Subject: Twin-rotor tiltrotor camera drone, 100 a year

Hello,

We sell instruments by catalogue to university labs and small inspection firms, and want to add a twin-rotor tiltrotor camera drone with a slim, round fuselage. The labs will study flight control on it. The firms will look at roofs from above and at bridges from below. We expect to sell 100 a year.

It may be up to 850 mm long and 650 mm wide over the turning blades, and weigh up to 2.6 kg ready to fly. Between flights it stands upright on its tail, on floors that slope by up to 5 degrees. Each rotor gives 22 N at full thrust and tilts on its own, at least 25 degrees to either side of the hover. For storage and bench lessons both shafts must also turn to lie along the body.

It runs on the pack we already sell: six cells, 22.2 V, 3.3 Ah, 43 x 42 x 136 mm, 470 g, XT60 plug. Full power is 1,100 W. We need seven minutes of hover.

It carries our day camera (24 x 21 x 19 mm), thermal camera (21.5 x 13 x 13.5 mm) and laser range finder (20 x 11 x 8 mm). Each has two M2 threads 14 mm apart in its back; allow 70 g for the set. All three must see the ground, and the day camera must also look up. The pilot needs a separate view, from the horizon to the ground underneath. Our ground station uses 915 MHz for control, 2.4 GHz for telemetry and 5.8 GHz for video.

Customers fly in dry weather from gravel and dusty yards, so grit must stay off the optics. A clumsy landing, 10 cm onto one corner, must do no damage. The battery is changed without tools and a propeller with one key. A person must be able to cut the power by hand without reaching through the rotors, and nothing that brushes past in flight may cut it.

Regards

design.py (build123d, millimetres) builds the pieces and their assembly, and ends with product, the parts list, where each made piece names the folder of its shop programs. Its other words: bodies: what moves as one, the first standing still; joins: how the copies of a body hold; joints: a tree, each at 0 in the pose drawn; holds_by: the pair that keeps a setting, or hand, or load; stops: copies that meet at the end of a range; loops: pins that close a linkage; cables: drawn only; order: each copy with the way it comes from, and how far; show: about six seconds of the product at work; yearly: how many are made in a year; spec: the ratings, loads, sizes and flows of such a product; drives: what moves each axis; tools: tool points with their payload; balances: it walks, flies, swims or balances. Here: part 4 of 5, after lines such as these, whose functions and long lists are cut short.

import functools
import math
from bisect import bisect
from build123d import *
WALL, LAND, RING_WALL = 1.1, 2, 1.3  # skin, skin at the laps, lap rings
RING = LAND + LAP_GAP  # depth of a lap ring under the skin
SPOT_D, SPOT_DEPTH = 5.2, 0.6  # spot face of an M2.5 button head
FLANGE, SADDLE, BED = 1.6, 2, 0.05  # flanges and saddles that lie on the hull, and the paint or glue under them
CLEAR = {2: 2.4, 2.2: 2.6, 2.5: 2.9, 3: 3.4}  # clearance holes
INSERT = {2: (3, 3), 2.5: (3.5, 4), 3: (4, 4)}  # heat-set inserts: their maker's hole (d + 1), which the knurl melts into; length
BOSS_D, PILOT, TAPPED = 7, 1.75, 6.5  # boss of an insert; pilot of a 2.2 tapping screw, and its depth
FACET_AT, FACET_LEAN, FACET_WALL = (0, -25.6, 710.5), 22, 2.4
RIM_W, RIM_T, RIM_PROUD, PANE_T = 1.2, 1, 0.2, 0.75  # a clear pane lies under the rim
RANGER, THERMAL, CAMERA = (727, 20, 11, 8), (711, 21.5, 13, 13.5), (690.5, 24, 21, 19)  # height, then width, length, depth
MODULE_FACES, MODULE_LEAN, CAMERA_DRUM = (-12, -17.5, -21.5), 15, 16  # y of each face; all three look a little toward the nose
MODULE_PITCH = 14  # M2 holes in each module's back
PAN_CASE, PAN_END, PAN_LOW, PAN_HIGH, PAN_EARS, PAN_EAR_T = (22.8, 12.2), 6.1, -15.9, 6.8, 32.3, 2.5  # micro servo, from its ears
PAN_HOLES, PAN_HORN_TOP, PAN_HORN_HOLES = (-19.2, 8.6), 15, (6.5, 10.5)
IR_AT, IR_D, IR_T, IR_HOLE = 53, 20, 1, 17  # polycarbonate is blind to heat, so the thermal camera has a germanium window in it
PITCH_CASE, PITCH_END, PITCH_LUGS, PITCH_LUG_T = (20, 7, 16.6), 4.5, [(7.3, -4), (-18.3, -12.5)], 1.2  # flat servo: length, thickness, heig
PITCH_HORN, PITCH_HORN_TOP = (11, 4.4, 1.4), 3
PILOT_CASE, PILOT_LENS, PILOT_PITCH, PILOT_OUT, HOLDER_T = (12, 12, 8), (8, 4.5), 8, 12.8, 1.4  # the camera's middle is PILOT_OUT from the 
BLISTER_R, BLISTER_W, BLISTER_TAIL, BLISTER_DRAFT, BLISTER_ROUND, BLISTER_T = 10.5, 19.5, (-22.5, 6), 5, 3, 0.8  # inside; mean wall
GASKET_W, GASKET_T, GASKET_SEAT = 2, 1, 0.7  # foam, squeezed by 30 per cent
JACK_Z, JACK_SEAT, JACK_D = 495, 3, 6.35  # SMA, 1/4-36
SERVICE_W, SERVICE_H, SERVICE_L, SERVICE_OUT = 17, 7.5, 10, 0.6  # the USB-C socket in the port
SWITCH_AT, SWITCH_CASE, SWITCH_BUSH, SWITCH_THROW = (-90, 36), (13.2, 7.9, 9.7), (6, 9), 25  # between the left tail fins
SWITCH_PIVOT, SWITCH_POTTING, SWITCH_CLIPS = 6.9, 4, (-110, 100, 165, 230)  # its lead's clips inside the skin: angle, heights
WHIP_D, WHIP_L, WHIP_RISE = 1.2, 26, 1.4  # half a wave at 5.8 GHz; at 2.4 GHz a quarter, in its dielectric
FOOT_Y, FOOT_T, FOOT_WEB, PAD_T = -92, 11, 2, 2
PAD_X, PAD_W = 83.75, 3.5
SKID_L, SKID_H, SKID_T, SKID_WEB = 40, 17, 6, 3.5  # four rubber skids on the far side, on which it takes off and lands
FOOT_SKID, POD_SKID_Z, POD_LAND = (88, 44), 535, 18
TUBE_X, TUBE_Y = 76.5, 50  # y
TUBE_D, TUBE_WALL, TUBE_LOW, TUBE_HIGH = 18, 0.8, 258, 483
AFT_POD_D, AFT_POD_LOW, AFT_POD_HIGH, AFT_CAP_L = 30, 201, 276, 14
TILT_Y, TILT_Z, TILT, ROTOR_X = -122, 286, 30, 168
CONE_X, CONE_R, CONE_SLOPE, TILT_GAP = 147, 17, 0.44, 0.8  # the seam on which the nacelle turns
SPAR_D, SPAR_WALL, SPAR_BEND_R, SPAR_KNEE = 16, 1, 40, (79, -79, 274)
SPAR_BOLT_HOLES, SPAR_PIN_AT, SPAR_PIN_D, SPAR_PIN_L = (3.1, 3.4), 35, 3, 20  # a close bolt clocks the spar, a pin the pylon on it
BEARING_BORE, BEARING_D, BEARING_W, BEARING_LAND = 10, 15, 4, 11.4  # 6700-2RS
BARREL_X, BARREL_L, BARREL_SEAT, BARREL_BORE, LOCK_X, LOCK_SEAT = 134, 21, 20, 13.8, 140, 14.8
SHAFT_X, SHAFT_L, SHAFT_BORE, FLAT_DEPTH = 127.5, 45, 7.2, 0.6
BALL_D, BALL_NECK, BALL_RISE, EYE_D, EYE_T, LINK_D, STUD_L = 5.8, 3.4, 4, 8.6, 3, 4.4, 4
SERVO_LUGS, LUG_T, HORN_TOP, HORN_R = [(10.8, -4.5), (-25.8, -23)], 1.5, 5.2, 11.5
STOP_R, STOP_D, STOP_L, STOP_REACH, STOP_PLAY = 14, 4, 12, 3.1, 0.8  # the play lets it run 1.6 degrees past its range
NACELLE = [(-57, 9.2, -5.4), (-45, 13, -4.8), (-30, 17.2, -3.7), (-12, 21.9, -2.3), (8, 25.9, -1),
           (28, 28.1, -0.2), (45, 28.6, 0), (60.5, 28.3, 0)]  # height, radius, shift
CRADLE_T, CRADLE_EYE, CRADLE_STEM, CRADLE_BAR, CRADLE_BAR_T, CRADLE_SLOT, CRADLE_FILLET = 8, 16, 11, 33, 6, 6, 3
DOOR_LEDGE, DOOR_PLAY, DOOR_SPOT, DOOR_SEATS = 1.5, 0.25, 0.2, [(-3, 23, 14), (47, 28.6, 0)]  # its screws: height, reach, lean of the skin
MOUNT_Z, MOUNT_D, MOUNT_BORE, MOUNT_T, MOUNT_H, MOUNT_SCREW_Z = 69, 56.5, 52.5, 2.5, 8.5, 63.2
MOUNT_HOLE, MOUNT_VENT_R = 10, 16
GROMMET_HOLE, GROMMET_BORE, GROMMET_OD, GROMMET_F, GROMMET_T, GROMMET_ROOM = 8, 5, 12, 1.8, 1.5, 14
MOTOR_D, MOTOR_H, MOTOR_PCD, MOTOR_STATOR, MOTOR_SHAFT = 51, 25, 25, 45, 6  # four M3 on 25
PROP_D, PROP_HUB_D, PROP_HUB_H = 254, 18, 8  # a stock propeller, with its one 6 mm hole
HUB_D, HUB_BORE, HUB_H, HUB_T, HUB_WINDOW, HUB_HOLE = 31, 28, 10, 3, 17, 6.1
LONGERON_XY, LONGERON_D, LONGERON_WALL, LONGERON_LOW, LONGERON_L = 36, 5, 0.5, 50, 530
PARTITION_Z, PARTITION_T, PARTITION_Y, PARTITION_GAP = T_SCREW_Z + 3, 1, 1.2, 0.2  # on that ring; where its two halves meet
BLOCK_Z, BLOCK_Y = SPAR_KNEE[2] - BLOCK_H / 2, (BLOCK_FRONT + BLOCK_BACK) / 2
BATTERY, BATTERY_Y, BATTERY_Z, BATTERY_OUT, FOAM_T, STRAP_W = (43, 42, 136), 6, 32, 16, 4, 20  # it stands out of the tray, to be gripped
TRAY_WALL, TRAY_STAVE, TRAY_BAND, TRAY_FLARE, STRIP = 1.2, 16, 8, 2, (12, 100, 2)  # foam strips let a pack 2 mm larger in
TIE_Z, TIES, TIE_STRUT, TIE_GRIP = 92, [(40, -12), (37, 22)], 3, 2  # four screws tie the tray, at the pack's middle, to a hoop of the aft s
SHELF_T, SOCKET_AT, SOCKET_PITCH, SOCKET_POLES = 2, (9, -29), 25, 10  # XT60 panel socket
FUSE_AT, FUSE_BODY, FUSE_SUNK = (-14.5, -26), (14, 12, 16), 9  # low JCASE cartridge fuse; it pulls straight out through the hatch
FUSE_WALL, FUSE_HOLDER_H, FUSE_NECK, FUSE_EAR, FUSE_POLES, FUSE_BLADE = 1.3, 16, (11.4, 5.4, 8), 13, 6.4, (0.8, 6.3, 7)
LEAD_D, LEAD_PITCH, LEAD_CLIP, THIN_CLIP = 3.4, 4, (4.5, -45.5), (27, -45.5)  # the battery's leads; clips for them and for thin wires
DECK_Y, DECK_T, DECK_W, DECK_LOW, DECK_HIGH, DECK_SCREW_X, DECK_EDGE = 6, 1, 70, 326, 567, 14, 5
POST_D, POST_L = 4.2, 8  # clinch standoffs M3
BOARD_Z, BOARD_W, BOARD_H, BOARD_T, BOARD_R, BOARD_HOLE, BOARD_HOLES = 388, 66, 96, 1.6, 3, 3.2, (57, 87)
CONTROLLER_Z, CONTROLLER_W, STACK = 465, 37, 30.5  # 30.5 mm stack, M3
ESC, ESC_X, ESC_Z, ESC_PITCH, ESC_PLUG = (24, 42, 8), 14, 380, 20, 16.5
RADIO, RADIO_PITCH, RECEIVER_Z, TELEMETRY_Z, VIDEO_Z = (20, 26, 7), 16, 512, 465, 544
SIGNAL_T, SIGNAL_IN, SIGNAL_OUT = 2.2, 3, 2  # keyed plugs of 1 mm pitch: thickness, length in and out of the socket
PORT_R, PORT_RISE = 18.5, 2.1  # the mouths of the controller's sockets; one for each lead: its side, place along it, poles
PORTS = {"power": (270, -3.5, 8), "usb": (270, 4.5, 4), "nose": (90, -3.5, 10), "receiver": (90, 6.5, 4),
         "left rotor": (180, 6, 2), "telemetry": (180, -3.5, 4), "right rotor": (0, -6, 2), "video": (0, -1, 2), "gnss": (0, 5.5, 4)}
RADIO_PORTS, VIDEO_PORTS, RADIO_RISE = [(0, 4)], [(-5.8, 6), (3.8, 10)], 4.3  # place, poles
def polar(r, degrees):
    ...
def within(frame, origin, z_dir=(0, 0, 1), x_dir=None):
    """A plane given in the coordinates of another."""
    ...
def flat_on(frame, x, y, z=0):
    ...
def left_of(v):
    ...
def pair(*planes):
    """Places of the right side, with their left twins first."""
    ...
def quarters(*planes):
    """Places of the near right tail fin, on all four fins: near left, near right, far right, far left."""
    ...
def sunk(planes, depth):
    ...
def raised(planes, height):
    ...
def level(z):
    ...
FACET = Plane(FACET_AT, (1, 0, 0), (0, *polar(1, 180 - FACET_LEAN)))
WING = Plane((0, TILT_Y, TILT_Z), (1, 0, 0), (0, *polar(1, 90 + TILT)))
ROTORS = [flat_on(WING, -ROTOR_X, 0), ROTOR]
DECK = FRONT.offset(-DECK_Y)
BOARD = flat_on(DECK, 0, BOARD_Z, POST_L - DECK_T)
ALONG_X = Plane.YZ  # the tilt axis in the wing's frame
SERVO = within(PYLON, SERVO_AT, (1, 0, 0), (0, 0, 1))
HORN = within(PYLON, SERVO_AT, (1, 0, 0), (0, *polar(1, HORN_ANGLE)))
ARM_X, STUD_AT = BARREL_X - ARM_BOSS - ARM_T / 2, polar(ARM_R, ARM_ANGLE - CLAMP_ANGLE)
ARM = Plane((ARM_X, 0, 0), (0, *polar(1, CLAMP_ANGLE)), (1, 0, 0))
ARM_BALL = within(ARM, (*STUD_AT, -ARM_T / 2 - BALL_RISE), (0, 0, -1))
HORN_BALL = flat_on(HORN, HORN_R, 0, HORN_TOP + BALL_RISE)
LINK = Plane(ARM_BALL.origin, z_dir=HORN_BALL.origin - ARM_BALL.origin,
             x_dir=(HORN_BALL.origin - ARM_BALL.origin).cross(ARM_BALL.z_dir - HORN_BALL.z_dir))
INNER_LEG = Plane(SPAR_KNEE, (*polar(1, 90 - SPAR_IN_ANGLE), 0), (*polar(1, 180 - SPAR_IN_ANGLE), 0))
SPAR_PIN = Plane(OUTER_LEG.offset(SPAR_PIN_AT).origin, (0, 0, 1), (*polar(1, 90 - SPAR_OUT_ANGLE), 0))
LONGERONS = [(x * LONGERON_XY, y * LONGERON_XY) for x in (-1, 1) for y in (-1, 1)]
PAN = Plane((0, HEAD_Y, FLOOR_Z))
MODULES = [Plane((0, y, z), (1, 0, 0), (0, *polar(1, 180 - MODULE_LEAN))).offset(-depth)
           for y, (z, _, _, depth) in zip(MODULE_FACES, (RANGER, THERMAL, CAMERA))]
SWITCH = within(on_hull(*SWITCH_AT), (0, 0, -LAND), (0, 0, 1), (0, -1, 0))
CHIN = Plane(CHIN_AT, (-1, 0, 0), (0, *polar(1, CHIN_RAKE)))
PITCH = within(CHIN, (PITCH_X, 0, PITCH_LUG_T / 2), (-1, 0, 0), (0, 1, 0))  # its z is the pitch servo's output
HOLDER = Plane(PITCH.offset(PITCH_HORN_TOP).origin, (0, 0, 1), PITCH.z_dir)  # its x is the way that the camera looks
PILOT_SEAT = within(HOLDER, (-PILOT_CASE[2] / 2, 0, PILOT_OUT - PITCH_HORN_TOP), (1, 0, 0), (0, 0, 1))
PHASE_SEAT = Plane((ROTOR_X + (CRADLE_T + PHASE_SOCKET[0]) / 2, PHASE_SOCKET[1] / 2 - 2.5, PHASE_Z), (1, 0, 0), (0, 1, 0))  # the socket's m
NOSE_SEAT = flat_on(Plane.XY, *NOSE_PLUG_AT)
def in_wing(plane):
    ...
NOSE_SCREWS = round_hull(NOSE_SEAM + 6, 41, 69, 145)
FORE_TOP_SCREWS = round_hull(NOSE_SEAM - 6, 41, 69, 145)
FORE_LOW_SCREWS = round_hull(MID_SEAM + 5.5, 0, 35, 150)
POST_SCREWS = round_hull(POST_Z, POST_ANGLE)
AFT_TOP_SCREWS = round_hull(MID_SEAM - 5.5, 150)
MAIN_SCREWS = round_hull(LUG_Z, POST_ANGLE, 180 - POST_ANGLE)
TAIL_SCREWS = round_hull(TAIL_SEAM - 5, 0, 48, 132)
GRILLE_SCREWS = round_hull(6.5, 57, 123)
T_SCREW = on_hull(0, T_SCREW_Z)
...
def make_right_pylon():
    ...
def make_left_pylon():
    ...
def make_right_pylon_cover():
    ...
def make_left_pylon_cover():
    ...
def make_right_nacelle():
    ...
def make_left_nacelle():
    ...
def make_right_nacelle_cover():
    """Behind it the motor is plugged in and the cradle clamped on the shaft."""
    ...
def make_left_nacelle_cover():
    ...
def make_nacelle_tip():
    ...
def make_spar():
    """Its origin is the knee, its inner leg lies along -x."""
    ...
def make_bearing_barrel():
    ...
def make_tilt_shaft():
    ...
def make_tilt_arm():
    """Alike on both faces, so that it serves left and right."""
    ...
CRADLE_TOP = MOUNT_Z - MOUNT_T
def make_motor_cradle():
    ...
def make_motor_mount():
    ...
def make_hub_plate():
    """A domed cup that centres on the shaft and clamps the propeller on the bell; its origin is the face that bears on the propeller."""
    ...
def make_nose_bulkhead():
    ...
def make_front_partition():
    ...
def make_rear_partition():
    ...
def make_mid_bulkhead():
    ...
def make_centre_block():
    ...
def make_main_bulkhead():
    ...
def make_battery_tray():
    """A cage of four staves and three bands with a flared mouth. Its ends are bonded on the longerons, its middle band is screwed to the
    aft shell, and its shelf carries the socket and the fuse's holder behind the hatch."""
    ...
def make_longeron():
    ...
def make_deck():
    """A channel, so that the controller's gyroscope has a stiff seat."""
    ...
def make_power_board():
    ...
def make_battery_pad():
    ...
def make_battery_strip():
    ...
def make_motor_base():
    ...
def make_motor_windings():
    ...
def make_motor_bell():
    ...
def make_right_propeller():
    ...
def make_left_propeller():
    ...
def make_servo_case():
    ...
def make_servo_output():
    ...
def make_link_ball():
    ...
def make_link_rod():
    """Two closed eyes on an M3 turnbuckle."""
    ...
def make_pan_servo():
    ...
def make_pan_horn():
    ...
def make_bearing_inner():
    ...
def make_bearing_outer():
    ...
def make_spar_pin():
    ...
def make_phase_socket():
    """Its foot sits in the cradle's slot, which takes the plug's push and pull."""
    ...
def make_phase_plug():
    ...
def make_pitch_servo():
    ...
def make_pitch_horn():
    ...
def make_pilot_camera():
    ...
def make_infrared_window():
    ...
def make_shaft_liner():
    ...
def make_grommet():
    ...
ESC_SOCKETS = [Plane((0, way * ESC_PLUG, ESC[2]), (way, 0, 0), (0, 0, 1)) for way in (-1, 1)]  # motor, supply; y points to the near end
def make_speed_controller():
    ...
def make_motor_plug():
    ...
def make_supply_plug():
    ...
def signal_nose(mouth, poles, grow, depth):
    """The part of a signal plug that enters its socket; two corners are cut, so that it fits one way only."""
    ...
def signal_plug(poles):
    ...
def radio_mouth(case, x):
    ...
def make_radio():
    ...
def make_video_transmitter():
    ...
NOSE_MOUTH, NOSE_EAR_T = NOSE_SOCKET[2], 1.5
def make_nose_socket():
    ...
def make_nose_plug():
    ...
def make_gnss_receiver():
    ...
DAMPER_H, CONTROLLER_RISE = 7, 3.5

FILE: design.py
def make_flight_controller():
    with BuildPart() as board:
        with BuildSketch():
            RectangleRounded(CONTROLLER_W + 1, CONTROLLER_W + 1, 3.5)
            with GridLocations(STACK, STACK, 2, 2):
                Circle(2.2, mode=Mode.SUBTRACT)
        extrude(amount=BOARD_T)
    return board.part


def controller_mouth(board, name):
    angle, along, _ = PORTS[name]
    return within(within(board, (0, 0, 0), (0, 0, 1), (*polar(1, angle), 0)), (PORT_R, along, PORT_RISE), (1, 0, 0), (0, 1, 0))


def make_controller_parts():
    """Processor, inertial sensor, barometer and a keyed socket for each lead, on a shared underfill."""
    with BuildPart() as parts:
        add([block(Plane.XY, (-18, 18), (-9, 9), (0, 0.2)), block(Plane.XY, (-9, 9), (-18, 18), (0, 0.2))])
        add([block(Plane.XY, (-9, 1), (-5, 5), (0, 1.5)), block(Plane.XY, (4, 8), (1, 5), (0, 1.1)),
             block(Plane.XY, (4.5, 7.5), (-5, -2), (0, 1.1))])
        for name, (_, _, poles) in PORTS.items():
            mouth = controller_mouth(Plane.XY, name)
            add(block(mouth, (-poles / 2 - 1, poles / 2 + 1), (-PORT_RISE, PORT_RISE - 0.2), (-5, 0)) - signal_nose(mouth, poles, 0, SIGNAL_IN + 0.2))
    return parts.part


def make_damper():
    with BuildPart() as damper:
        boss([Plane.XY], 6.5, 0, DAMPER_H)
        add(turned([(2.2, CONTROLLER_RISE), (4, CONTROLLER_RISE), (4, CONTROLLER_RISE + BOARD_T), (2.2, CONTROLLER_RISE + BOARD_T)]),
            mode=Mode.SUBTRACT)
        bore([Plane.XY], 3.1, 0, DAMPER_H)
    return damper.part


def optical_case(module, opening, radius):
    _, width, length, depth = module
    with BuildPart() as case:
        with BuildSketch():
            RectangleRounded(width, length, radius)
        extrude(amount=depth)
        chamfer(case.edges().group_by(Axis.Z)[-1], 0.7)
        bore([flat_on(Plane.XY, side * MODULE_PITCH / 2, 0) for side in (-1, 1)], 2, 0, 4.5)
        boss([Plane.XY], opening + 2, depth, depth + 0.8)
        bore([Plane.XY], opening, depth - 1, depth + 1)
    return case.part


def make_range_finder():
    with BuildPart() as ranger:
        add(optical_case(RANGER, 4.5, 2))
        bore([flat_on(Plane.XY, x, y) for x in (-6, 6) for y in (0, -2.6)], 1.4, RANGER[3] - 0.6, RANGER[3])
    return ranger.part


def make_thermal_camera():
    with BuildPart() as camera:
        add(optical_case(THERMAL, 6, 2))
        with BuildSketch(Plane.XY.offset(THERMAL[3])):
            RectangleRounded(17, 10.4, 3.5)
            RectangleRounded(16, 9.4, 3, mode=Mode.SUBTRACT)
            with Locations((-8.4, -4.6), (8.4, -4.6)):
                Circle(0.7)
        extrude(amount=-0.4, mode=Mode.SUBTRACT)
    return camera.part


def make_day_camera():
    with BuildPart() as camera:
        add(optical_case(CAMERA, 12, 4))
        with BuildSketch(Plane.XZ):  # its front is a drum
            with Locations((0, CAMERA[3])):
                Rectangle(CAMERA[1] + 1, 7, align=(Align.CENTER, Align.MAX))
                Circle(CAMERA_DRUM, align=(Align.CENTER, Align.MAX), mode=Mode.SUBTRACT)
        flanks = extrude(amount=CAMERA[2], both=True, mode=Mode.PRIVATE)
        add(flanks - Solid.make_cylinder(8.4, CAMERA[3]), mode=Mode.SUBTRACT)
        add(block(Plane.XY, (-3, 3), (-CAMERA[2] / 2 - 0.8, 1 - CAMERA[2] / 2), (CAMERA[3] - 6, CAMERA[3] - 4.5)))  # ridge under the lens
    return camera.part


def lens(d, height):
    with BuildPart() as glass:
        with BuildSketch(Plane.XZ):
            with BuildLine():
                Polyline((0, height), (0, 0), (d / 2, 0), (d / 2, height - d / 9))
                TangentArc((0, height), (d / 2, height - d / 9), tangent=(1, 0))
            make_face()
        revolve(axis=Axis.Z)
    return glass.part


def make_day_lens():
    with BuildPart() as objective:
        add(lens(12, 4.5))
        with BuildSketch(Plane.XZ):  # barrel and hood
            Polygon((5.5, 1.8), (8.4, 1.8), (8.4, 4.5), (7.9, 5.5), (7, 5.5), (6, 3.5), (5.5, 3), align=None)
        revolve(axis=Axis.Z)
    return objective.part


def make_thermal_lens():
    return lens(6, 1.6)


def make_ranger_lens():
    return lens(4.5, 1.6)


def make_dipole():
    with BuildPart() as dipole:
        arm = [(0, 0), (1.7, 0), (1.7, 4.2), (2.3, 4.2), (2.3, 8), (1.6, 8.5), (1.6, 23), (0.5, 24), (0.5, 42), (0, 42)]
        with BuildSketch(Plane.XY.offset(3)):
            Polygon(*[(x, r) for r, x in arm[1:]], *[(-x, r) for r, x in arm[:1:-1]], align=None)
        revolve(axis=Axis((0, 0, 3), (1, 0, 0)))
    return dipole.part


def make_dipole_block():
    with BuildPart() as feed:
        Box(8, 8.5, 6, align=UP)
        chamfer(feed.edges().group_by(Axis.Z)[-1], 1)
        bore([Plane((0, 0, 3), z_dir=(1, 0, 0))], 3.4, -5, 5)
    return feed.part


def make_whip():
    with BuildPart() as whip:
        Cylinder(WHIP_D / 2, WHIP_L, align=UP)
    return whip.part


def make_aerial_jack():
    with BuildPart() as jack:
        with BuildSketch():
            RegularPolygon(3.6, 6, major_radius=False, rotation=30)
        extrude(amount=1.6)
        boss([Plane.XY], JACK_D, -JACK_SEAT - LAND - 3, 6)
        bore([Plane.XY], 4.4, 4, 6)
        boss([Plane.XY], 1.3, 4, 5.5)
    return jack.part


def nut(d, flats, height):
    with BuildPart() as hexagon:
        with BuildSketch():
            RegularPolygon(flats / 2, 6, major_radius=False)
            Circle(d / 2, mode=Mode.SUBTRACT)
        extrude(amount=height)
    return hexagon.part


def make_lamp():
    with BuildPart() as lamp:
        Cylinder(2.5, 8.6, align=UP)
        fillet(lamp.edges().group_by(Axis.Z)[-1], 2.45)
        boss([Plane.XY], 5.8, 0, 1)
        boss([flat_on(Plane.XY, x, 0) for x in (-1.25, 1.25)], 0.5, -4, 0)
    return lamp.part


LEVER = Plane((0, 0, SWITCH_PIVOT), z_dir=Vector(0, 0, 1).rotate(Axis.Y, -SWITCH_THROW / 2))  # off, toward the nose; only its swing is drawn, not its pull


def make_switch_case():
    with BuildPart() as case:
        Box(*SWITCH_CASE[:2], SWITCH_CASE[2] + SWITCH_POTTING, align=(Align.CENTER, Align.CENTER, Align.MAX))  # its leads are potted in
        boss([Plane.XY], SWITCH_BUSH[0], 0, SWITCH_BUSH[1])
        bore([Plane.XY], 3.4, SWITCH_PIVOT, SWITCH_BUSH[1])
        with Locations((0, 0, SWITCH_PIVOT)):
            Sphere(1.95, mode=Mode.SUBTRACT)
    return case.part


def make_switch_knob():
    with BuildPart() as lever:
        with Locations(LEVER):
            Sphere(1.9)
            Cone(1.1, 1.5, 11, align=UP)
        with Locations(LEVER.offset(11)):
            Sphere(1.5, arc_size1=0, align=UP)
    return lever.part


def make_service_socket():
    with BuildPart() as socket:
        Box(SERVICE_W, SERVICE_H, SERVICE_L, align=(Align.CENTER, Align.CENTER, Align.MAX))
        with BuildSketch():  # USB-C
            SlotOverall(8.34, 2.56)
            Rectangle(6.7, 0.7, mode=Mode.SUBTRACT)
        extrude(amount=-6.2, mode=Mode.SUBTRACT)
    return socket.part


def make_service_cap():
    with BuildPart() as cap:
        with BuildSketch():
            RectangleRounded(SERVICE_W, SERVICE_H, 0.8)
        extrude(amount=0.8)
        with BuildSketch():
            SlotOverall(8.4, 2.6)
            Rectangle(6.9, 0.9, mode=Mode.SUBTRACT)
        extrude(amount=-4)
    return cap.part


def make_battery():
    with BuildPart() as pack:
        Box(*BATTERY, align=UP)
        fillet(pack.edges().filter_by(Axis.Z), 3)
        add(block(Plane.XY, (-8, 8), (BATTERY[1] / 2 - 1, BATTERY[1] / 2), (-18, 0)))  # pull tab
    return pack.part


def make_battery_strap():
    """Round tray and pack, through its ring and back over the pack's end."""
    corner, lip = (BATTERY[0] / 2, 0), (TRAY_W / 2 + TRAY_FLARE + 0.9, BATTERY_OUT)
    right = [corner, lip, (lip[0], lip[1] + 4), (TRAY_W / 2 + TRAY_WALL, TRAY_HIGH - BATTERY_Z)]
    with BuildPart() as strap:
        with BuildSketch(Plane.XZ):
            loop = Polygon(*right, *[(-x, z) for x, z in right[::-1]], align=None)
            offset(amount=1, kind=Kind.INTERSECTION)
            add(loop, mode=Mode.SUBTRACT)
            with Locations((0, -1)):
                Rectangle(BATTERY[0], 1, align=(Align.CENTER, Align.MAX))
        extrude(amount=STRAP_W / 2, both=True)
    return strap.part


def make_battery_socket():
    with BuildPart() as socket:
        add(block(Plane.XY, (-4.1, 4.1), (-7.9, 7.9), (-4, 13)))
        with BuildSketch():
            SlotCenterToCenter(SOCKET_PITCH, 7.5, rotation=90)
        extrude(amount=4.5)
        bore([flat_on(Plane.XY, 0, side * SOCKET_PITCH / 2) for side in (-1, 1)], 2.5, 0, 5)
        add(block(Plane.XY, (-3.3, 3.3), (-7.1, 7.1), (-4, 3.5)), mode=Mode.SUBTRACT)
    return socket.part


def make_battery_plug():
    with BuildPart() as plug:
        add([block(Plane.XY, (-4.1, 4.1), (-7.9, 7.9), (-8, 0)), block(Plane.XY, (-3.32, 3.32), (-7.12, 7.12), (0, 7.3))])
    return plug.part


@functools.cache
def make_fuse_terminal():
    """A barrel crimped on its lead, and the 6.3 mm blade that the fuse's own contact grips."""
    thick, wide, reach = FUSE_BLADE
    with BuildPart() as terminal:
        boss([Plane.XY], LEAD_D + 0.6, -FUSE_NECK[2], 0.5)
        Box(thick, wide, FUSE_HOLDER_H - FUSE_SUNK + reach, align=UP)
    return terminal.part


def fuse_terminals(seat):
    return [flat_on(seat, side * FUSE_POLES / 2, 0).location * make_fuse_terminal() for side in (-1, 1)]


def make_fuse():
    with BuildPart() as fuse:
        Box(*FUSE_BODY, align=UP)
        add(fuse_terminals(level(FUSE_SUNK - FUSE_HOLDER_H)), mode=Mode.SUBTRACT)
        add(block(Plane.XY, (-FUSE_BODY[0] / 2, FUSE_BODY[0] / 2), (-FUSE_BODY[1], FUSE_BODY[1]), (FUSE_BODY[2] - 3.5, FUSE_BODY[2] - 2))
            - block(Plane.XY, (-FUSE_BODY[0], FUSE_BODY[0]), (0.6 - FUSE_BODY[1] / 2, FUSE_BODY[1] / 2 - 0.6), (0, FUSE_BODY[2])),
            mode=Mode.SUBTRACT)  # grip
    return fuse.part


def make_fuse_holder():
    """Its neck, from which the two leads come, is keyed in the tray's shelf."""
    room = lambda size, grow, zs: block(Plane.XY, *((-s / 2 - grow, s / 2 + grow) for s in size[:2]), zs)
    with BuildPart() as holder:
        add([room(FUSE_BODY, FUSE_WALL, (0, FUSE_HOLDER_H)), room(FUSE_NECK, 0, (-FUSE_NECK[2], 0))])
        with BuildSketch(flat_on(Plane.XY, -FUSE_EAR / 2, 0)):
            SlotCenterToCenter(FUSE_EAR, BOSS_D)
        extrude(amount=SHELF_T)
        bore([flat_on(Plane.XY, -FUSE_EAR, 0)], CLEAR[2.5], 0, SHELF_T)
        add(room(FUSE_BODY, -0.015, (FUSE_HOLDER_H - FUSE_SUNK, FUSE_HOLDER_H)), mode=Mode.SUBTRACT)
        add(fuse_terminals(Plane.XY), mode=Mode.SUBTRACT)
    return holder.part


# ---- Standard fasteners
def screw(d, length, head, key, top):
    """head: its outline from the shank to the axis."""
    with BuildPart() as bolt:
        with BuildSketch(Plane.XZ):
            Polygon((0, -length), (0.38 * d, -length), (d / 2, 0.12 * d - length), *head, (0, top), align=None)
        revolve(axis=Axis.Z)
        with BuildSketch(Plane.XY.offset(top)):
            RegularPolygon(key / 2, 6, major_radius=False)
        extrude(amount=-0.42 * d, mode=Mode.SUBTRACT)
    return bolt.part


def button_screw(d, length):
    r, h, key = {2.5: (2.35, 1.4, 1.5), 3: (2.85, 1.65, 2)}[d]
    return screw(d, length, [(d / 2, 0), (r, 0), (r, 0.15 * h), (0.91 * r, 0.42 * h), (0.7 * r, 0.78 * h), (0.44 * r, h)], key, h)


def cap_screw(d, length):
    r, key = {2: (1.9, 1.5), 2.5: (2.25, 2), 3: (2.75, 2.5)}[d]
    return screw(d, length, [(d / 2, 0), (r, 0), (r, 0.9 * d), (r - 0.08 * d, d)], key, d)


def countersunk_screw(length):
    return screw(2, length, [(1, -1.24), (2.24, 0)], 1.3, 0)


def make_tapping_screw():
    with BuildPart() as bolt:
        with BuildSketch(Plane.XZ):
            Polygon((0, -6.5), (0.2, -6.5), (1.1, -4.75), (1.1, 0), (2.1, 0), (2.1, 1), (1.4, 1.8), (0, 1.8), align=None)
        revolve(axis=Axis.Z)
        with Locations((0, 0, 1.8)):
            with PolarLocations(0, 2, 0, 180):
                Box(2, 0.5, 2, mode=Mode.SUBTRACT)
    return bolt.part


def insert(size):
    with BuildPart() as bush:
        boss([Plane.XY], INSERT[size][0], -INSERT[size][1], 0)
        bore([Plane.XY], size, -INSERT[size][1], 0)
    return bush.part


def make_standoff():
    with BuildPart() as post:
        Cylinder(POST_D / 2, POST_L, align=UP)
        bore([Plane.XY], 3, 0, POST_L)
    return post.part


def make_stop_pin():
    with BuildPart() as pin:
        Cylinder(STOP_D / 2, STOP_L, align=UP)
        chamfer(pin.edges().filter_by(GeomType.CIRCLE), 0.1 * STOP_D)
    return pin.part


# ---- Where the copies stand. Of two, the left is the first.
def wings(*planes):
    """Places in the right wing's frame, on both wings."""
    return pair(*[in_wing(p) for p in planes])


def rotors(*planes):
    return [within(rotor, p.origin, p.z_dir, p.x_dir) for rotor in ROTORS for p in planes]


def on_axis(x):
    return ARM.offset(x - ARM.origin.X)


HALF_TURN = Rot(0, 0, 180)
PROP_Z = MOUNT_Z + MOTOR_H
FIN_SEATS = {"fore fins": pair(FORE_FIN_SCREWS[1]), "tail fins": quarters(*TAIL_FIN_SCREWS), "fore pods": pair(*FORE_POD_SCREWS),
             "aft pods": pair(*AFT_POD_SCREWS), "fairing feet": pair(FAIRING_SCREWS[0]), "fairing heads": pair(FAIRING_SCREWS[1])}
LAP_SEATS = {"nose": NOSE_SCREWS, "fore top": FORE_TOP_SCREWS, "fore low": FORE_LOW_SCREWS, "posts": POST_SCREWS, "aft top": AFT_TOP_SCREWS,
             "main": MAIN_SCREWS, "tail": TAIL_SCREWS, "grille": GRILLE_SCREWS, "tongues": pair(FORE_FIN_SCREWS[0])}
CAP_SEATS = pair(*[within(FORE_CAP, p.origin, p.z_dir) for p in CAP_SCREWS])
MOTOR_SEATS = lambda z, *angles: rotors(*[Plane((*polar(MOTOR_PCD / 2, a), z), z_dir=(0, 0, -1)) for a in angles])
POST_TOP = POST_L - DECK_T
CONTROLLER = flat_on(DECK, 0, CONTROLLER_Z, POST_TOP + CONTROLLER_RISE)
SERVICE = PORT.offset(SERVICE_OUT)
ARMS = [in_wing(ARM.offset(-2 * ARM_X)), in_wing(ARM)]
DRIVE_PLUGS = [[within(esc, seat.origin, seat.z_dir, seat.x_dir) for esc in ESCS] for seat in ESC_SOCKETS]
MOUTHS = {**{name: (controller_mouth(CONTROLLER.offset(BOARD_T), name), poles, "Flight controller chips-1") for name, (_, _, poles) in PORTS.items()},
          **{name: (radio_mouth(case, x), poles, host) for name, case, (x, poles), host in (
              ("receiver in", RECEIVER, RADIO_PORTS[0], "Radio receiver-1"), ("telemetry in", TELEMETRY, RADIO_PORTS[0], "Telemetry radio-1"),
              ("video in", VIDEO, VIDEO_PORTS[0], "Video transmitter-1"), ("cameras", VIDEO, VIDEO_PORTS[1], "Video transmitter-1"))}}
SIGNAL_PLUGS = {"Two pole plug": 2, "Four pole plug": 4, "Six pole plug": 6, "Eight pole plug": 8, "Ten pole plug": 10}
SKIDS = [Plane((side * x + SKID_T / 2, y, z), (0, 0, 1), (-1, 0, 0))
         for x, y, z in ((FOOT_SKID[0], FOOT_T - FOOT_Y, FOOT_SKID[1]), (TUBE_X, TUBE_Y + POD_LAND, POD_SKID_Z)) for side in (-1, 1)]
STRIPS = [within(TRAY, (*polar(size / 2, a), (TRAY_LOW + TRAY_HIGH) / 2), (*polar(1, a), 0), (0, 0, 1))
          for a, size in zip(range(0, 360, 90), BATTERY[:2] * 2)]
SPARS = [Plane(left_of(INNER_LEG.origin), -left_of(INNER_LEG.z_dir), (0, 0, -1)), Plane(SPAR_KNEE, -INNER_LEG.z_dir, (0, 0, 1))]
LINK_RIGHT = in_wing(LINK)
GROMMETS = raised(wings(Plane((ROTOR_X + polar(MOUNT_VENT_R, -45)[0], polar(MOUNT_VENT_R, -45)[1], CRADLE_TOP))), GROMMET_T)

SEATS = {
    "Skin screw": {**{k: sunk(p, SPOT_DEPTH) for k, p in LAP_SEATS.items()}, **{k: raised(p, FLANGE) for k, p in FIN_SEATS.items()},
                   "deck": DECK_SCREWS, "socket": SOCKET_SCREWS, "servos": wings(*SERVO_SCREWS),
                   "ties": raised(TIE_SCREWS, TIE_GRIP), "fuse": [FUSE_SCREW.offset(SHELF_T)]},
    "Aerial screw": {"aerial": [T_SCREW.offset(FLANGE - 0.2)]},
    "Skin insert": {**{k: sunk(p, RING) for k, p in LAP_SEATS.items()}, **FIN_SEATS,
                    "aerial": [T_SCREW.offset(-RING)], "deck": sunk(DECK_SCREWS, DECK_T), "servos": sunk(wings(*SERVO_SCREWS), LUG_T),
                    "ties": TIE_SCREWS, "fuse": [FUSE_SCREW]},
    "Flush screw": {"window": WINDOW_SCREWS, "caps": CAP_SEATS, "mounts": rotors(*MOUNT_SCREWS)},
    "Small screw": {"scoop": [SCOOP_SCREW.offset(1.2)], "modules": MODULE_SCREWS, "units": UNIT_SCREWS, "gnss": GNSS_SCREWS,
                    "head": HEAD_SCREWS, "holder": [HOLDER.offset(HOLDER_T)], "pilot": PILOT_SCREWS},
    "Bezel screw": {"port": raised(PORT_SCREWS, 1), "pan": raised(PAN_SCREWS, PAN_EAR_T)},
    "Small insert": {"window": sunk(WINDOW_SCREWS, FACET_WALL), "caps": sunk(CAP_SEATS, 1.8),
                     "scoop": [SCOOP_SCREW], "port": sunk(PORT_SCREWS, RING), "pan": PAN_SCREWS,
                     "mounts": sunk(rotors(*MOUNT_SCREWS), (MOUNT_D - MOUNT_BORE + 0.3) / 2)},
    "Tapping screw": {"webs": quarters(*WEB_SCREWS), "tenons": quarters(TENON_SCREW),
                      "covers": wings(*HATCH_SCREWS), "doors": wings(*sunk(DOOR_SCREWS, DOOR_SPOT)),
                      "pitch": raised(PITCH_SCREWS, PITCH_LUG_T), "blister": raised(BLISTER_SCREWS, BLISTER_T),
                      "nose socket": raised(NOSE_SOCKET_SCREWS, NOSE_EAR_T), "partition": raised(PARTITION_SCREWS, PARTITION_T)},
    "Short screw": {"board": raised(BOARD_POSTS, POST_TOP + BOARD_T), "block": BLOCK_SCREWS, "motors": MOTOR_SEATS(CRADLE_TOP, 0, 180)},
    "Long screw": {"stack": raised(STACK_POSTS, POST_TOP + DAMPER_H), "motors": MOTOR_SEATS(CRADLE_TOP - CRADLE_BAR_T, 90, 270)},
    "Lock screw": {"barrels": wings(LOCK_SCREW)},
    "Spar bolt": {"spars": pair(*SPAR_SCREWS)},
    "Pinch screw": {"spars": PINCH_SCREWS, "cradles": rotors(CRADLE_SCREW)},
    "Arm screw": {"arms": [within(arm, ARM_SCREW.origin, ARM_SCREW.z_dir) for arm in ARMS]},
    "Frame insert": {"block": [flat_on(Plane.XY, p.origin.X, p.origin.Y, BLOCK_Z) for p in BLOCK_SCREWS + pair(*SPAR_SCREWS)]},
    "Hub screw": {"hubs": rotors(*raised(HUB_HOLES, PROP_Z + PROP_HUB_H + HUB_T))},
    "Standoff": {"posts": sunk(BOARD_POSTS + STACK_POSTS, DECK_T)},
    **{plug: {name: [mouth] for name, (mouth, n, _) in MOUTHS.items() if n == poles} for plug, poles in SIGNAL_PLUGS.items()},
}


def seats(name):
    return [plane for planes in SEATS[name].values() for plane in planes]


def at(planes, piece):
    return [plane.location * piece for plane in planes]


if __name__ == "__main__":
    assembly = Compound(children=[
        make_aft_shell(),  # Aft shell-1
        make_forward_shell(),  # Forward shell-1
        make_nose_shell(),  # Nose shell-1
        make_tail_cap(),  # Tail cap-1
        make_hatch_ring(),  # Hatch ring-1
        make_tail_grille(),  # Tail grille-1
        FACET.offset(RIM_PROUD - RIM_T).location * make_window_rim(),  # Window rim-1
        FACET.offset(RIM_PROUD - RIM_T - PANE_T).location * make_window_pane(),  # Window pane-1
        CHIN.offset(-PANE_T).location * make_belly_pane(),  # Belly pane-1
        CHIN.location * make_chin_blister(),  # Chin blister-1
        CHIN.offset(-GASKET_SEAT).location * make_blister_gasket(),  # Blister gasket-1
        HOLDER.location * make_pilot_holder(),  # Pilot holder-1
        make_camera_bracket(),  # Camera bracket-1
        make_camera_head(),  # Camera head-1
        make_left_fore_fin(),  # Left fore fin-1
        make_right_fore_fin(),  # Right fore fin-1
        *[turn * make_left_tail_fin() for turn in (Rot(), HALF_TURN)],  # Left tail fin
        *[turn * make_right_tail_fin() for turn in (Rot(), HALF_TURN)],  # Right tail fin
        *[turn * make_left_foot() for turn in (Rot(), HALF_TURN)],  # Left foot
        *[turn * make_right_foot() for turn in (Rot(), HALF_TURN)],  # Right foot
        *at(quarters(flat_on(Plane.XY, PAD_X, FOOT_Y - FOOT_T / 2 + 0.6)), make_foot_pad()),  # Foot pad
        *at(SKIDS, make_landing_skid()),  # Landing skid
        make_left_fore_pod(),  # Left fore pod-1
        make_right_fore_pod(),  # Right fore pod-1
        make_left_aft_pod(),  # Left aft pod-1
        make_right_aft_pod(),  # Right aft pod-1
        *at([Plane(left_of(FORE_CAP.origin), -left_of(FORE_CAP.x_dir)), FORE_CAP], make_fore_pod_cap()),  # Fore pod cap
        *at(pair(Plane((TUBE_X, TUBE_Y, AFT_POD_LOW), z_dir=(0, 0, -1))), make_aft_pod_cap()),  # Aft pod cap
        *at(pair(Plane((TUBE_X, TUBE_Y, TUBE_LOW))), make_side_tube()),  # Side tube
        make_aerial_mount(),  # Aerial mount-1
        make_jack_fairing(),  # Jack fairing-1
        make_lamp_fairing(),  # Lamp fairing-1
        make_air_scoop(),  # Air scoop-1
        make_port_bezel(),  # Port bezel-1
        make_left_root_fairing(),  # Left root fairing-1
        make_right_root_fairing(),  # Right root fairing-1
        WING.location * make_left_pylon(),  # Left pylon-1
        WING.location * make_right_pylon(),  # Right pylon-1
        WING.location * make_left_pylon_cover(),  # Left pylon cover-1
        WING.location * make_right_pylon_cover(),  # Right pylon cover-1
        WING.location * make_left_nacelle(),  # Left nacelle-1
        WING.location * make_right_nacelle(),  # Right nacelle-1
        WING.location * make_left_nacelle_cover(),  # Left nacelle cover-1
        WING.location * make_right_nacelle_cover(),  # Right nacelle cover-1
        *at(wings(Plane((ROTOR_X + NACELLE[0][2], 0, NACELLE[0][0]))), make_nacelle_tip()),  # Nacelle tip
        *at(SPARS, make_spar()),  # Spar
        *at(wings(Plane((BARREL_X, 0, 0), (0, -1, 0), (1, 0, 0))), make_bearing_barrel()),  # Bearing barrel
        *at(wings(on_axis(SHAFT_X)), make_tilt_shaft()),  # Tilt shaft
        *at(ARMS, make_tilt_arm()),  # Tilt arm
        *at(rotors(ALONG_X.offset(-CRADLE_T / 2)), make_motor_cradle()),  # Motor cradle
        *at(rotors(level(MOUNT_Z)), make_motor_mount()),  # Motor mount
        *at(rotors(level(PROP_Z + PROP_HUB_H)), make_hub_plate()),  # Hub plate
        make_nose_bulkhead(),  # Nose bulkhead-1
        make_front_partition(),  # Front partition-1
        make_rear_partition(),  # Rear partition-1
        make_mid_bulkhead(),  # Mid bulkhead-1
        make_main_bulkhead(),  # Main bulkhead-1
        Pos(0, 0, BLOCK_Z) * make_centre_block(),  # Centre block-1
        make_battery_tray(),  # Battery tray-1
        *at([flat_on(Plane.XY, x, y, LONGERON_LOW) for x, y in LONGERONS], make_longeron()),  # Longeron
        DECK.offset(-DECK_T).location * make_deck(),  # Deck-1
        BOARD.location * make_power_board(),  # Power board-1
        Pos(0, BATTERY_Y, BATTERY_Z + BATTERY[2]) * make_battery_pad(),  # Battery pad-1
        *at(STRIPS, make_battery_strip()),  # Battery strip
        *at(rotors(level(MOUNT_Z)), make_motor_base()),  # Motor base
        *at(rotors(level(MOUNT_Z)), make_motor_windings()),  # Motor stator
        *at(rotors(level(MOUNT_Z)), make_motor_bell()),  # Motor bell
        ROTORS[0].offset(PROP_Z).location * make_left_propeller(),  # Left propeller-1
        ROTORS[1].offset(PROP_Z).location * make_right_propeller(),  # Right propeller-1
        *at(wings(SERVO), make_servo_case()),  # Servo
        *at(wings(HORN), make_servo_output()),  # Servo horn
        *at(wings(ARM_BALL, HORN_BALL), make_link_ball()),  # Link ball
        *at([Plane(left_of(LINK_RIGHT.origin), -left_of(LINK_RIGHT.x_dir), left_of(LINK_RIGHT.z_dir)), LINK_RIGHT], make_link_rod()),  # Link rod
        *at(wings(on_axis(BARREL_X), on_axis(BARREL_X + BARREL_L - BEARING_W)), make_bearing_inner()),  # Bearing inner
        *at(wings(on_axis(BARREL_X), on_axis(BARREL_X + BARREL_L - BEARING_W)), make_bearing_outer()),  # Bearing outer
        *at(pair(SPAR_PIN.offset(SPAR_PIN_L / 2)), make_spar_pin()),  # Spar pin
        *at(wings(PHASE_SEAT), make_phase_socket()),  # Phase socket
        *at(wings(PHASE_SEAT), make_phase_plug()),  # Phase plug
        *at(wings(flat_on(ALONG_X, 0, STOP_R, CONE_X - STOP_REACH)), make_stop_pin()),  # Stop pin
        *at(wings(on_axis(SHAFT_X)), make_shaft_liner()),  # Shaft liner
        *at(GROMMETS, make_grommet()),  # Grommet
        *at(ESCS, make_speed_controller()),  # Speed controller
        *at(DRIVE_PLUGS[0], make_motor_plug()),  # Motor plug
        *at(DRIVE_PLUGS[1], make_supply_plug()),  # Supply plug
        NOSE_SEAT.location * make_nose_socket(),  # Nose socket-1
        NOSE_SEAT.offset(NOSE_MOUTH).location * make_nose_plug(),  # Nose plug-1
        *at(seats("Two pole plug"), signal_plug(2)),  # Two pole plug
        *at(seats("Four pole plug"), signal_plug(4)),  # Four pole plug
        *at(seats("Six pole plug"), signal_plug(6)),  # Six pole plug
        *at(seats("Eight pole plug"), signal_plug(8)),  # Eight pole plug
        *at(seats("Ten pole plug"), signal_plug(10)),  # Ten pole plug
        CONTROLLER.location * make_flight_controller(),  # Flight controller-1
        CONTROLLER.offset(BOARD_T).location * make_controller_parts(),  # Flight controller chips-1
        *at(raised(STACK_POSTS, POST_TOP), make_damper()),  # Damper
        RECEIVER.location * make_radio(),  # Radio receiver-1
        TELEMETRY.location * make_radio(),  # Telemetry radio-1
        VIDEO.location * make_video_transmitter(),  # Video transmitter-1
        GNSS_SEAT.location * make_gnss_receiver(),  # Satellite receiver-1
        PAN.location * make_pan_servo(),  # Pan servo-1
        PAN.location * make_pan_horn(),  # Pan horn-1
        MODULES[0].location * make_range_finder(),  # Range finder-1
        MODULES[1].location * make_thermal_camera(),  # Thermal camera-1
        MODULES[2].location * make_day_camera(),  # Day camera-1
        MODULES[0].offset(RANGER[3] - 1).location * make_ranger_lens(),  # Range finder lens-1
        MODULES[1].offset(THERMAL[3] - 1).location * make_thermal_lens(),  # Thermal lens-1
        MODULES[2].offset(CAMERA[3] - 1).location * make_day_lens(),  # Day lens-1
        flat_on(CHIN, 0, IR_AT).location * make_infrared_window(),  # Infrared window-1
        PITCH.location * make_pitch_servo(),  # Pitch servo-1
        flat_on(HOLDER, 0, 0, -PITCH_HORN_TOP).location * make_pitch_horn(),  # Pitch horn-1
        PILOT_SEAT.location * make_pilot_camera(),  # Pilot camera-1
        PILOT_SEAT.offset(PILOT_CASE[2] + PILOT_LENS[1] - 1).location * lens(6, 1.3),  # Pilot lens-1
        T_SEAT.location * make_dipole(),  # Dipole-1
        T_SEAT.location * make_dipole_block(),  # Dipole feed-1
        WHIPS[0].location * make_whip(),  # Video whip-1
        *at(WHIPS[1:], make_whip()),  # Whip aerial
        JACK.offset(JACK_SEAT).location * make_aerial_jack(),  # Aerial jack-1
        JACK.offset(-LAND - 2).location * nut(JACK_D, 8, 2),  # Jack nut-1
        LAMP.offset(-1.05).location * make_lamp(),  # Tail lamp-1
        SWITCH.location * make_switch_case(),  # Arming switch-1
        SWITCH.location * make_switch_knob(),  # Arming knob-1
        SWITCH.offset(LAND).location * nut(SWITCH_BUSH[0], 8, 2),  # Switch nut-1
        SERVICE.location * make_service_socket(),  # Service socket-1
        SERVICE.location * make_service_cap(),  # Service cap-1
        Pos(0, BATTERY_Y, BATTERY_Z) * make_battery(),  # Battery-1
        Pos(0, BATTERY_Y, BATTERY_Z) * make_battery_strap(),  # Battery strap-1
        SOCKET.location * make_battery_socket(),  # Battery socket-1
        SOCKET.offset(-4).location * make_battery_plug(),  # Battery plug-1
        FUSE.location * make_fuse_holder(),  # Fuse holder-1
        *fuse_terminals(FUSE),  # Fuse terminal
        FUSE.offset(FUSE_HOLDER_H - FUSE_SUNK).location * make_fuse(),  # Fuse-1
        *at(seats("Skin screw"), button_screw(2.5, 6)),  # Skin screw
        *at(seats("Aerial screw"), button_screw(2.5, 8)),  # Aerial screw
        *at(seats("Skin insert"), insert(2.5)),  # Skin insert
        *at(seats("Flush screw"), countersunk_screw(5)),  # Flush screw
        *at(seats("Small screw"), cap_screw(2, 5)),  # Small screw
        *at(seats("Bezel screw"), cap_screw(2, 6)),  # Bezel screw
        *at(seats("Small insert"), insert(2)),  # Small insert
        *at(seats("Tapping screw"), make_tapping_screw()),  # Tapping screw
        *at(seats("Short screw"), button_screw(3, 6)),  # Short screw
        *at(seats("Long screw"), button_screw(3, 12)),  # Long screw
        *at(seats("Lock screw"), button_screw(3, 8)),  # Lock screw
        *at(seats("Spar bolt"), cap_screw(3, 25)),  # Spar bolt
        *at(seats("Pinch screw"), cap_screw(3, 16)),  # Pinch screw
        *at(seats("Frame insert"), insert(3)),  # Frame insert
        *at(seats("Arm screw"), cap_screw(2.5, 12)),  # Arm screw
        *at(seats("Hub screw"), countersunk_screw(14)),  # Hub screw
        *at(seats("Standoff"), make_standoff()),  # Standoff
    ])


# ---- The product
def xyz(v):
    return [round(c, 4) for c in v]


def copies(name, *sets):
    """Names and places of a fastener's copies in these sets; (set, k, n) is the kth of n equal shares of one."""
    found = []
    for wanted in sets:
        key, share, shares = wanted if isinstance(wanted, tuple) else (wanted, 0, 1)
        keys = list(SEATS[name])
        first, planes = sum(len(SEATS[name][k]) for k in keys[:keys.index(key)]), SEATS[name][key]
        found += [(f"{name}-{first + k + 1}", p) for k, p in enumerate(planes) if k * shares // len(planes) == share]
    return found


def names(name, *sets):
    return [copy for copy, _ in copies(name, *sets)]


def put(what, way=(0, 0, 1), travel=30):
    return {"put": what if isinstance(what, list) else [what], "from": xyz(Vector(way).normalized()), "travel": travel}


def fit(name, *sets, travel=10):
    """A step for each fastener, along its own axis."""
    return [put(copy, plane.z_dir, travel) for copy, plane in copies(name, *sets)]


def plug_in(*mouths):
    return [step for name in mouths for plug in SIGNAL_PLUGS if name in SEATS[plug] for step in fit(plug, name, travel=4)]


def group(name, first, *steps):
    """What is built aside on its first piece."""
    return {"group": name, "steps": [{"put": first if isinstance(first, list) else [first]}, *steps]}


def handed(k, v):
    """A point or way of the right side, on the left (0) or the right (1)."""
    return Vector(v) if k else left_of(Vector(v))


def tapped(d, pitch, planes, z0, z1, male=False):
    return [{"male": male, "d": d, "pitch": pitch, "from": xyz(p.offset(z0).origin), "to": xyz(p.offset(z1).origin)} for p in planes]


def bought(name, material, finish, grams, **more):
    return {"bought": name, "material": material, "finish": finish, "grams": grams, **more}


SIDES = list(enumerate(("left", "right")))
BLACK, NYLON, ANODISED, BARE = "#222325 paint", "light grey plastic", "#18181a anodised aluminium", "aluminium"
CARBON = "#6e6e6c plastic"
MOTOR = "brushless outrunner motor 4508, 650 KV, 6S, 30 A, 6 mm shaft, hub flange for M2 on 23"
WING_SERVO = "slim wing servo 30 x 10, metal gears, 7.4 V, 1.05 N m, 130 degrees"
PAN_SERVO = "micro servo 13 g with aluminium horn, metal gears, 5 V, 0.18 N m, 180 degrees"
PITCH_SERVO, PILOT_VIEW = "flat servo 20 x 7 with horn, metal gears, 5 V, 0.1 N m, 120 degrees", "wide-angle pilot camera 12 x 12, 5 V 0.6 W"
FUSE_HOLDER = "holder for low JCASE fuses, 60 A, with mounting tab and leads"
BALL_LINK, ARMING = "ball link M3 with closed eyes and turnbuckle, 24 mm", "sealed toggle switch M6 with locking lever and potted leads, on-on, SPDT, 3 A 30 V"
TILT_BEARING, SERVICE_PORT = "ball bearing 6700-2RS, 10 x 15 x 4", "USB-C panel socket 17 x 7.5 with lead and dust cap"
CONTROLS, DIPOLE = "flight controller 5 V, 30.5 mm stack, with gyroscope and barometer", "loaded T dipole aerial 915 MHz, 84 mm, U.FL"
RANGING, INFRARED, DAYLIGHT = "laser range finder 5 V 0.5 W", "thermal camera 256 x 192, 5 V 0.5 W", "camera 1080p with M12 lens, 5 V 1 W"
UNIT_THREADS = lambda pitch: tapped(2, 0.4, [flat_on(Plane.XY, 0, side * pitch / 2) for side in (-1, 1)], 0, 5)
MODULE_THREADS = tapped(2, 0.4, [flat_on(Plane.XY, side * MODULE_PITCH / 2, 0) for side in (-1, 1)], 0, 4.5)
PAINTED = ["Aft shell", "Forward shell", "Nose shell", "Tail cap", "Tail grille",
           "Camera bracket", "Camera head", "Pilot holder", "Fore pod cap", "Aft pod cap", "Nacelle tip",
           "Aerial mount", "Jack fairing", "Lamp fairing", "Air scoop", "Port bezel",
           *(f"{hand} {name}" for hand in ("Left", "Right")
             for name in ("fore fin", "tail fin", "foot", "fore pod", "aft pod", "root fairing", "pylon", "pylon cover",
                          "nacelle", "nacelle cover"))]
MADE = [*((name, "PA12", BLACK) for name in PAINTED),
        *((name, "PA12", NYLON) for name in ("Nose bulkhead", "Front partition", "Rear partition", "Mid bulkhead", "Main bulkhead",
                                                  "Battery tray", "Hatch ring")),
        *((name, "PC", "clear") for name in ("Window pane", "Belly pane", "Chin blister")),
        *((name, "aluminium 6061-T6", ANODISED) for name in ("Motor mount", "Hub plate")),
        *((name, "aluminium 6061-T6", BARE) for name in ("Bearing barrel", "Tilt arm", "Motor cradle", "Centre block", "Longeron")),
        ("Spar", "aluminium 6061-T4", BARE), ("Deck", "aluminium 5052-H32", BARE),
        ("Window rim", "aluminium 5052-H32", "#b5524a anodised aluminium"),
        ("Tilt shaft", "stainless steel 303", "stainless steel"),
        ("Side tube", "phenolic laminate", BLACK), *((name, "rubber", "black rubber") for name in ("Foot pad", "Landing skid")),
        *((name, "foam", "dark grey foam") for name in ("Battery pad", "Battery strip", "Blister gasket")),
        ("Power board", "FR4", "green plastic")]
PIECES = {
    **{name: {"folder": name.lower().replace(" ", "_"), "material": material, "finish": finish} for name, material, finish in MADE},
    "Motor base": bought(MOTOR, "aluminium", ANODISED, 16,
                         threads=tapped(3, 0.5, [flat_on(Plane.XY, *polar(MOTOR_PCD / 2, a)) for a in range(0, 360, 90)], 0, 4)),
    "Motor stator": bought(MOTOR, "copper", "copper", 54),
    "Motor bell": bought(MOTOR, "steel", ANODISED, 42, threads=tapped(2, 0.4, HUB_HOLES, MOTOR_H, 21)),

    "Left propeller": bought("carbon propeller 10 x 4.5, clockwise", "carbon fibre", CARBON, 16),
    "Right propeller": bought("carbon propeller 10 x 4.5, anticlockwise", "carbon fibre", CARBON, 16),
    "Servo": bought(WING_SERVO, "aluminium", "dark red paint", 24),
    "Servo horn": bought(WING_SERVO, "aluminium", BARE, 2, threads=tapped(3, 0.5, [flat_on(Plane.XY, HORN_R, 0)], HORN_TOP, HORN_TOP - STUD_L)),
    "Pan servo": bought(PAN_SERVO, "plastic", "black plastic", 12.7),
    "Pan horn": bought(PAN_SERVO, "aluminium", ANODISED, 0.9,
                       threads=tapped(2, 0.4, [flat_on(Plane.XY, 0, r) for r in PAN_HORN_HOLES], PAN_HORN_TOP, PAN_HORN_TOP - 3)),
    "Pitch servo": bought(PITCH_SERVO, "plastic", "black plastic", 5.7),
    "Pitch horn": bought(PITCH_SERVO, "steel", "stainless steel", 0.4, threads=tapped(2, 0.4, [level(PITCH_HORN_TOP)], 0, -4.5)),
    "Link ball": bought(BALL_LINK, "steel", "stainless steel", 1.1, threads=tapped(3, 0.5, [Plane.XY], -BALL_RISE, -BALL_RISE - STUD_L, True)),
    "Link rod": bought(BALL_LINK, "nylon", "black plastic", 1.2),
    "Bearing inner": bought(TILT_BEARING, "steel", "stainless steel", 0.7),
    "Bearing outer": bought(TILT_BEARING, "steel", "stainless steel", 1.2),
    "Spar pin": {"bought": "slotted spring pin ISO 8752 3 x 20, heavy duty, 6.32 kN", "material": "spring steel", "grams": 0.662, "flexible": True},
    "Phase socket": bought("round latching socket with foot, 3 poles, 30 A", "nylon", "blue plastic", 1.6),
    "Phase plug": bought("round latching plug, 9 mm, 3 poles, 30 A, with clip-in contacts", "nylon", "blue plastic", 1.2),
    "Stop pin": {"bought": "ISO2338 4x12"},
    "Shaft liner": bought("nylon sleeve 7.1 x 6.5, 45 long", "nylon", "white plastic", 0.3),
    "Grommet": bought("rubber grommet for an 8 mm hole, 8 x 5, 1.5 mm panel", "rubber", "black rubber", 0.5, flexible=True),
    "Speed controller": bought("brushless speed controller 6S, 40 A", "aluminium", ANODISED, 18, threads=UNIT_THREADS(ESC_PITCH)),
    "Motor plug": bought("flat latching plug, 3 poles, 30 A", "nylon", "blue plastic", 1.5),
    "Supply plug": bought("polarised latching plug, 2 poles, 30 A", "nylon", "yellow plastic", 1.2),
    "Nose socket": bought("latching panel socket, 2 x 10 poles, 1 mm pitch, 1 A", "nylon", "white plastic", 0.9),
    "Nose plug": bought("latching plug, 2 x 10 poles, 1 mm pitch, 1 A", "nylon", "white plastic", 0.7),
    **{name: bought(f"keyed plug, {poles} poles, 1 mm pitch", "nylon", "white plastic", 0.025 * poles) for name, poles in SIGNAL_PLUGS.items()},
    "Flight controller": bought(CONTROLS, "FR4", "dark blue plastic", 6),
    "Flight controller chips": bought(CONTROLS, "plastic", "black plastic", 3),
    "Damper": bought("silicone grommet for M3 stacks", "silicone", "orange rubber", 0.2),
    "Radio receiver": bought("receiver 915 MHz, 5 V 0.3 W", "FR4", "blue plastic", 6, threads=UNIT_THREADS(RADIO_PITCH)),
    "Telemetry radio": bought("diversity telemetry radio 2.4 GHz, 5 V 0.5 W", "FR4", "green plastic", 6, threads=UNIT_THREADS(RADIO_PITCH)),
    "Video transmitter": bought("video transmitter 5.8 GHz, three switched camera inputs, overlay, two switched aerial sockets, 5 V 3 W",
                                "aluminium", BARE, 9, threads=UNIT_THREADS(RADIO_PITCH)),
    "Satellite receiver": bought("GNSS receiver with compass, 5 V 0.3 W", "ceramic", "beige plastic", 14, threads=UNIT_THREADS(RADIO_PITCH)),
    "Range finder": bought(RANGING, "aluminium", "#4a4a4a paint", 5, threads=MODULE_THREADS),
    "Range finder lens": bought(RANGING, "glass", "#6f7477 plastic", 0.1),
    "Thermal camera": bought(INFRARED, "aluminium", "#3c3c3c paint", 10, threads=MODULE_THREADS),
    "Thermal lens": bought(INFRARED, "glass", "#2c3330 plastic", 0.2),
    "Day camera": bought(DAYLIGHT, "aluminium", "#77787a paint", 19,
                         threads=MODULE_THREADS + tapped(12, 0.5, [level(CAMERA[3] - 1)], 1.8, 0)),
    "Day lens": bought(DAYLIGHT, "glass", "#0c1d20 plastic", 1.2, threads=tapped(12, 0.5, [Plane.XY], 1.8, 0, True)),
    "Infrared window": bought("germanium window 20 x 1, hard-coated for 8 to 14 um", "glass", "#2c3330 plastic", 1.7),
    "Pilot camera": bought(PILOT_VIEW, "plastic", "black plastic", 2.3, threads=UNIT_THREADS(PILOT_PITCH)),
    "Pilot lens": bought(PILOT_VIEW, "glass", "#0c1d20 plastic", 0.1),
    "Dipole": bought(DIPOLE, "plastic", "black plastic", 1),
    "Dipole feed": bought(DIPOLE, "aluminium", BARE, 1),
    "Video whip": bought("centre-fed sleeve dipole aerial 5.8 GHz on 1.13 coax, U.FL", "copper", "black plastic", 0.25),
    "Whip aerial": bought("coax whip aerial 2.4 GHz, its braid as counterpoise, U.FL", "copper", "black plastic", 0.25),
    "Aerial jack": bought("SMA bulkhead jack 1/4-36", "brass", "brass", 3,
                          threads=tapped(JACK_D, 0.706, [Plane.XY], 0, -JACK_SEAT - LAND - 3, True)),
    "Jack nut": bought("nut 1/4-36 for SMA jacks", "brass", "brass", 0.4, threads=tapped(JACK_D, 0.706, [Plane.XY], 2, 0)),
    "Tail lamp": {"bought": "LED 5", "finish": "white plastic"},
    "Arming switch": bought(ARMING, "plastic", "chrome", 3.4, threads=tapped(SWITCH_BUSH[0], 0.75, [Plane.XY], SWITCH_BUSH[1], 0, True)),
    "Arming knob": bought(ARMING, "brass", "chrome", 0.6),
    "Switch nut": bought("nut M6 x 0.75 for toggle switches", "brass", "chrome", 0.4, threads=tapped(SWITCH_BUSH[0], 0.75, [Plane.XY], 2, 0)),
    "Service socket": bought(SERVICE_PORT, "plastic", "black plastic", 2),
    "Service cap": bought(SERVICE_PORT, "silicone", "black rubber", 0.2),
    "Battery": bought("lithium polymer battery 6S 22.2 V 3.3 Ah 35 C, with protection, thermistor, balance socket and pull tab",
                      "lithium polymer", "#33508a plastic", 470),
    "Battery strap": bought("hook and loop cinch strap with ring, 20 x 450", "webbing", "red fabric", 7, flexible=True),
    "Battery socket": bought("XT60 panel socket, 60 A", "nylon", "yellow plastic", 5,
                             threads=tapped(2.5, 0.45, [flat_on(Plane.XY, 0, side * SOCKET_PITCH / 2) for side in (-1, 1)], 0, 4.5)),
    "Battery plug": bought("XT60 plug, 60 A", "nylon", "yellow plastic", 4),
    "Fuse": bought("low JCASE cartridge fuse 60 A 58 V", "nylon", "yellow plastic", 3),
    "Fuse holder": bought(FUSE_HOLDER, "nylon", "black plastic", 3.6),
    "Fuse terminal": bought(FUSE_HOLDER, "copper", "tin", 1.2),
    # Every screw in a metal thread goes in with medium threadlocker, which is not listed as a join
    **{name: {"bought": size, "finish": "blackened steel"} for name, size in {
        "Skin screw": "ISO7380 M2.5x6", "Aerial screw": "ISO7380 M2.5x8", "Flush screw": "ISO10642 M2x5",
        "Small screw": "ISO4762 M2x5", "Bezel screw": "ISO4762 M2x6",
        "Tapping screw": "TAPPING 2.2x6.5", "Short screw": "ISO7380 M3x6",
        "Long screw": "ISO7380 M3x12", "Lock screw": "ISO7380 M3x8", "Spar bolt": "ISO4762 M3x25", "Pinch screw": "ISO4762 M3x16",
        "Arm screw": "ISO4762 M2.5x12", "Hub screw": "ISO10642 M2x14"}.items()},
    **{name: {"bought": size}
       for name, size in {"Skin insert": "INSERT M2.5x4", "Small insert": "INSERT M2x3",
                          "Frame insert": "INSERT M3x4", "Standoff": "STANDOFF M3x8"}.items()},
}

FINS = ["Left {}-1", "Right {}-1", "Left {}-2", "Right {}-2"]  # in the order of quarters()
INSERT_HOSTS = [
    ("Skin insert", "Nose bulkhead-1", "nose", "fore top", "aerial", ("deck", 1, 2)),
    ("Skin insert", "Mid bulkhead-1", "fore low", "posts", "aft top", ("deck", 0, 2)),
    ("Skin insert", "Main bulkhead-1", "main"), ("Skin insert", "Hatch ring-1", "grille"), ("Skin insert", "Battery tray-1", "ties", "fuse"),
    ("Skin insert", "Aft shell-1", "tail", "tail fins", "aft pods", "fairing feet"),
    ("Skin insert", "Forward shell-1", "fore fins", "fore pods", "fairing heads"),
    ("Frame insert", "Main bulkhead-1", "block"), ("Small insert", "Camera bracket-1", "window", "pan"),
    ("Small insert", "Aft shell-1", "scoop"), ("Small insert", "Mid bulkhead-1", "port"),
    *((f"{size} insert", f"{side.title()} {host}-1", (key, k, 2)) for k, side in SIDES
      for size, host, key in (("Small", "fore pod", "caps"), ("Small", "nacelle", "mounts"), ("Skin", "pylon", "servos"),
                              ("Skin", "fore fin", "tongues")))]


def inserts(host):
    return [step for name, piece, *sets in INSERT_HOSTS if piece == host for step in fit(name, *sets, travel=6)]


def with_inserts(host, *steps):
    return group(host[:-2].lower(), host, *inserts(host), *steps)


def wing_joins(k, side):
    n, hand = k + 1, side.title()
    return [[f"Spar-{n}", f"{hand} pylon-1", "glue"], [f"Spar-{n}", "Centre block-1", "clamp"],
            [f"Spar pin-{n}", f"Spar-{n}", "press"], [f"Spar pin-{n}", f"{hand} pylon-1", "press"],
            [f"Stop pin-{n}", f"{hand} nacelle-1", "glue"], [f"Nacelle tip-{n}", f"{hand} nacelle-1", "glue"],
            [f"Tilt arm-{n}", f"Tilt shaft-{n}", "clamp"], [f"Motor cradle-{n}", f"Tilt shaft-{n}", "clamp"],
            [f"Grommet-{n}", f"Motor mount-{n}", "snap"], [f"Phase socket-{n}", f"Motor cradle-{n}", "glue"],
            [f"Phase plug-{n}", f"Phase socket-{n}", "snap"],
            [f"{hand} fore fin-1", "Forward shell-1", "glue"],
            *([f"Bearing outer-{2 * k + j}", f"Bearing barrel-{n}", "press"] for j in (1, 2)),
            *([f"{lead} plug-{n}", f"Speed controller-{n}", "snap"] for lead in ("Motor", "Supply")),
            [f"Shaft liner-{n}", f"Tilt shaft-{n}", "glue"], [f"Aft pod cap-{n}", f"{hand} aft pod-1", "glue"],
            [f"Landing skid-{n}", FINS[3 - k].format("foot"), "glue"], [f"Landing skid-{n + 2}", f"{hand} fore pod-1", "glue"],
            *([f"Side tube-{n}", f"{hand} {end} pod-1", "glue"] for end in ("fore", "aft"))]
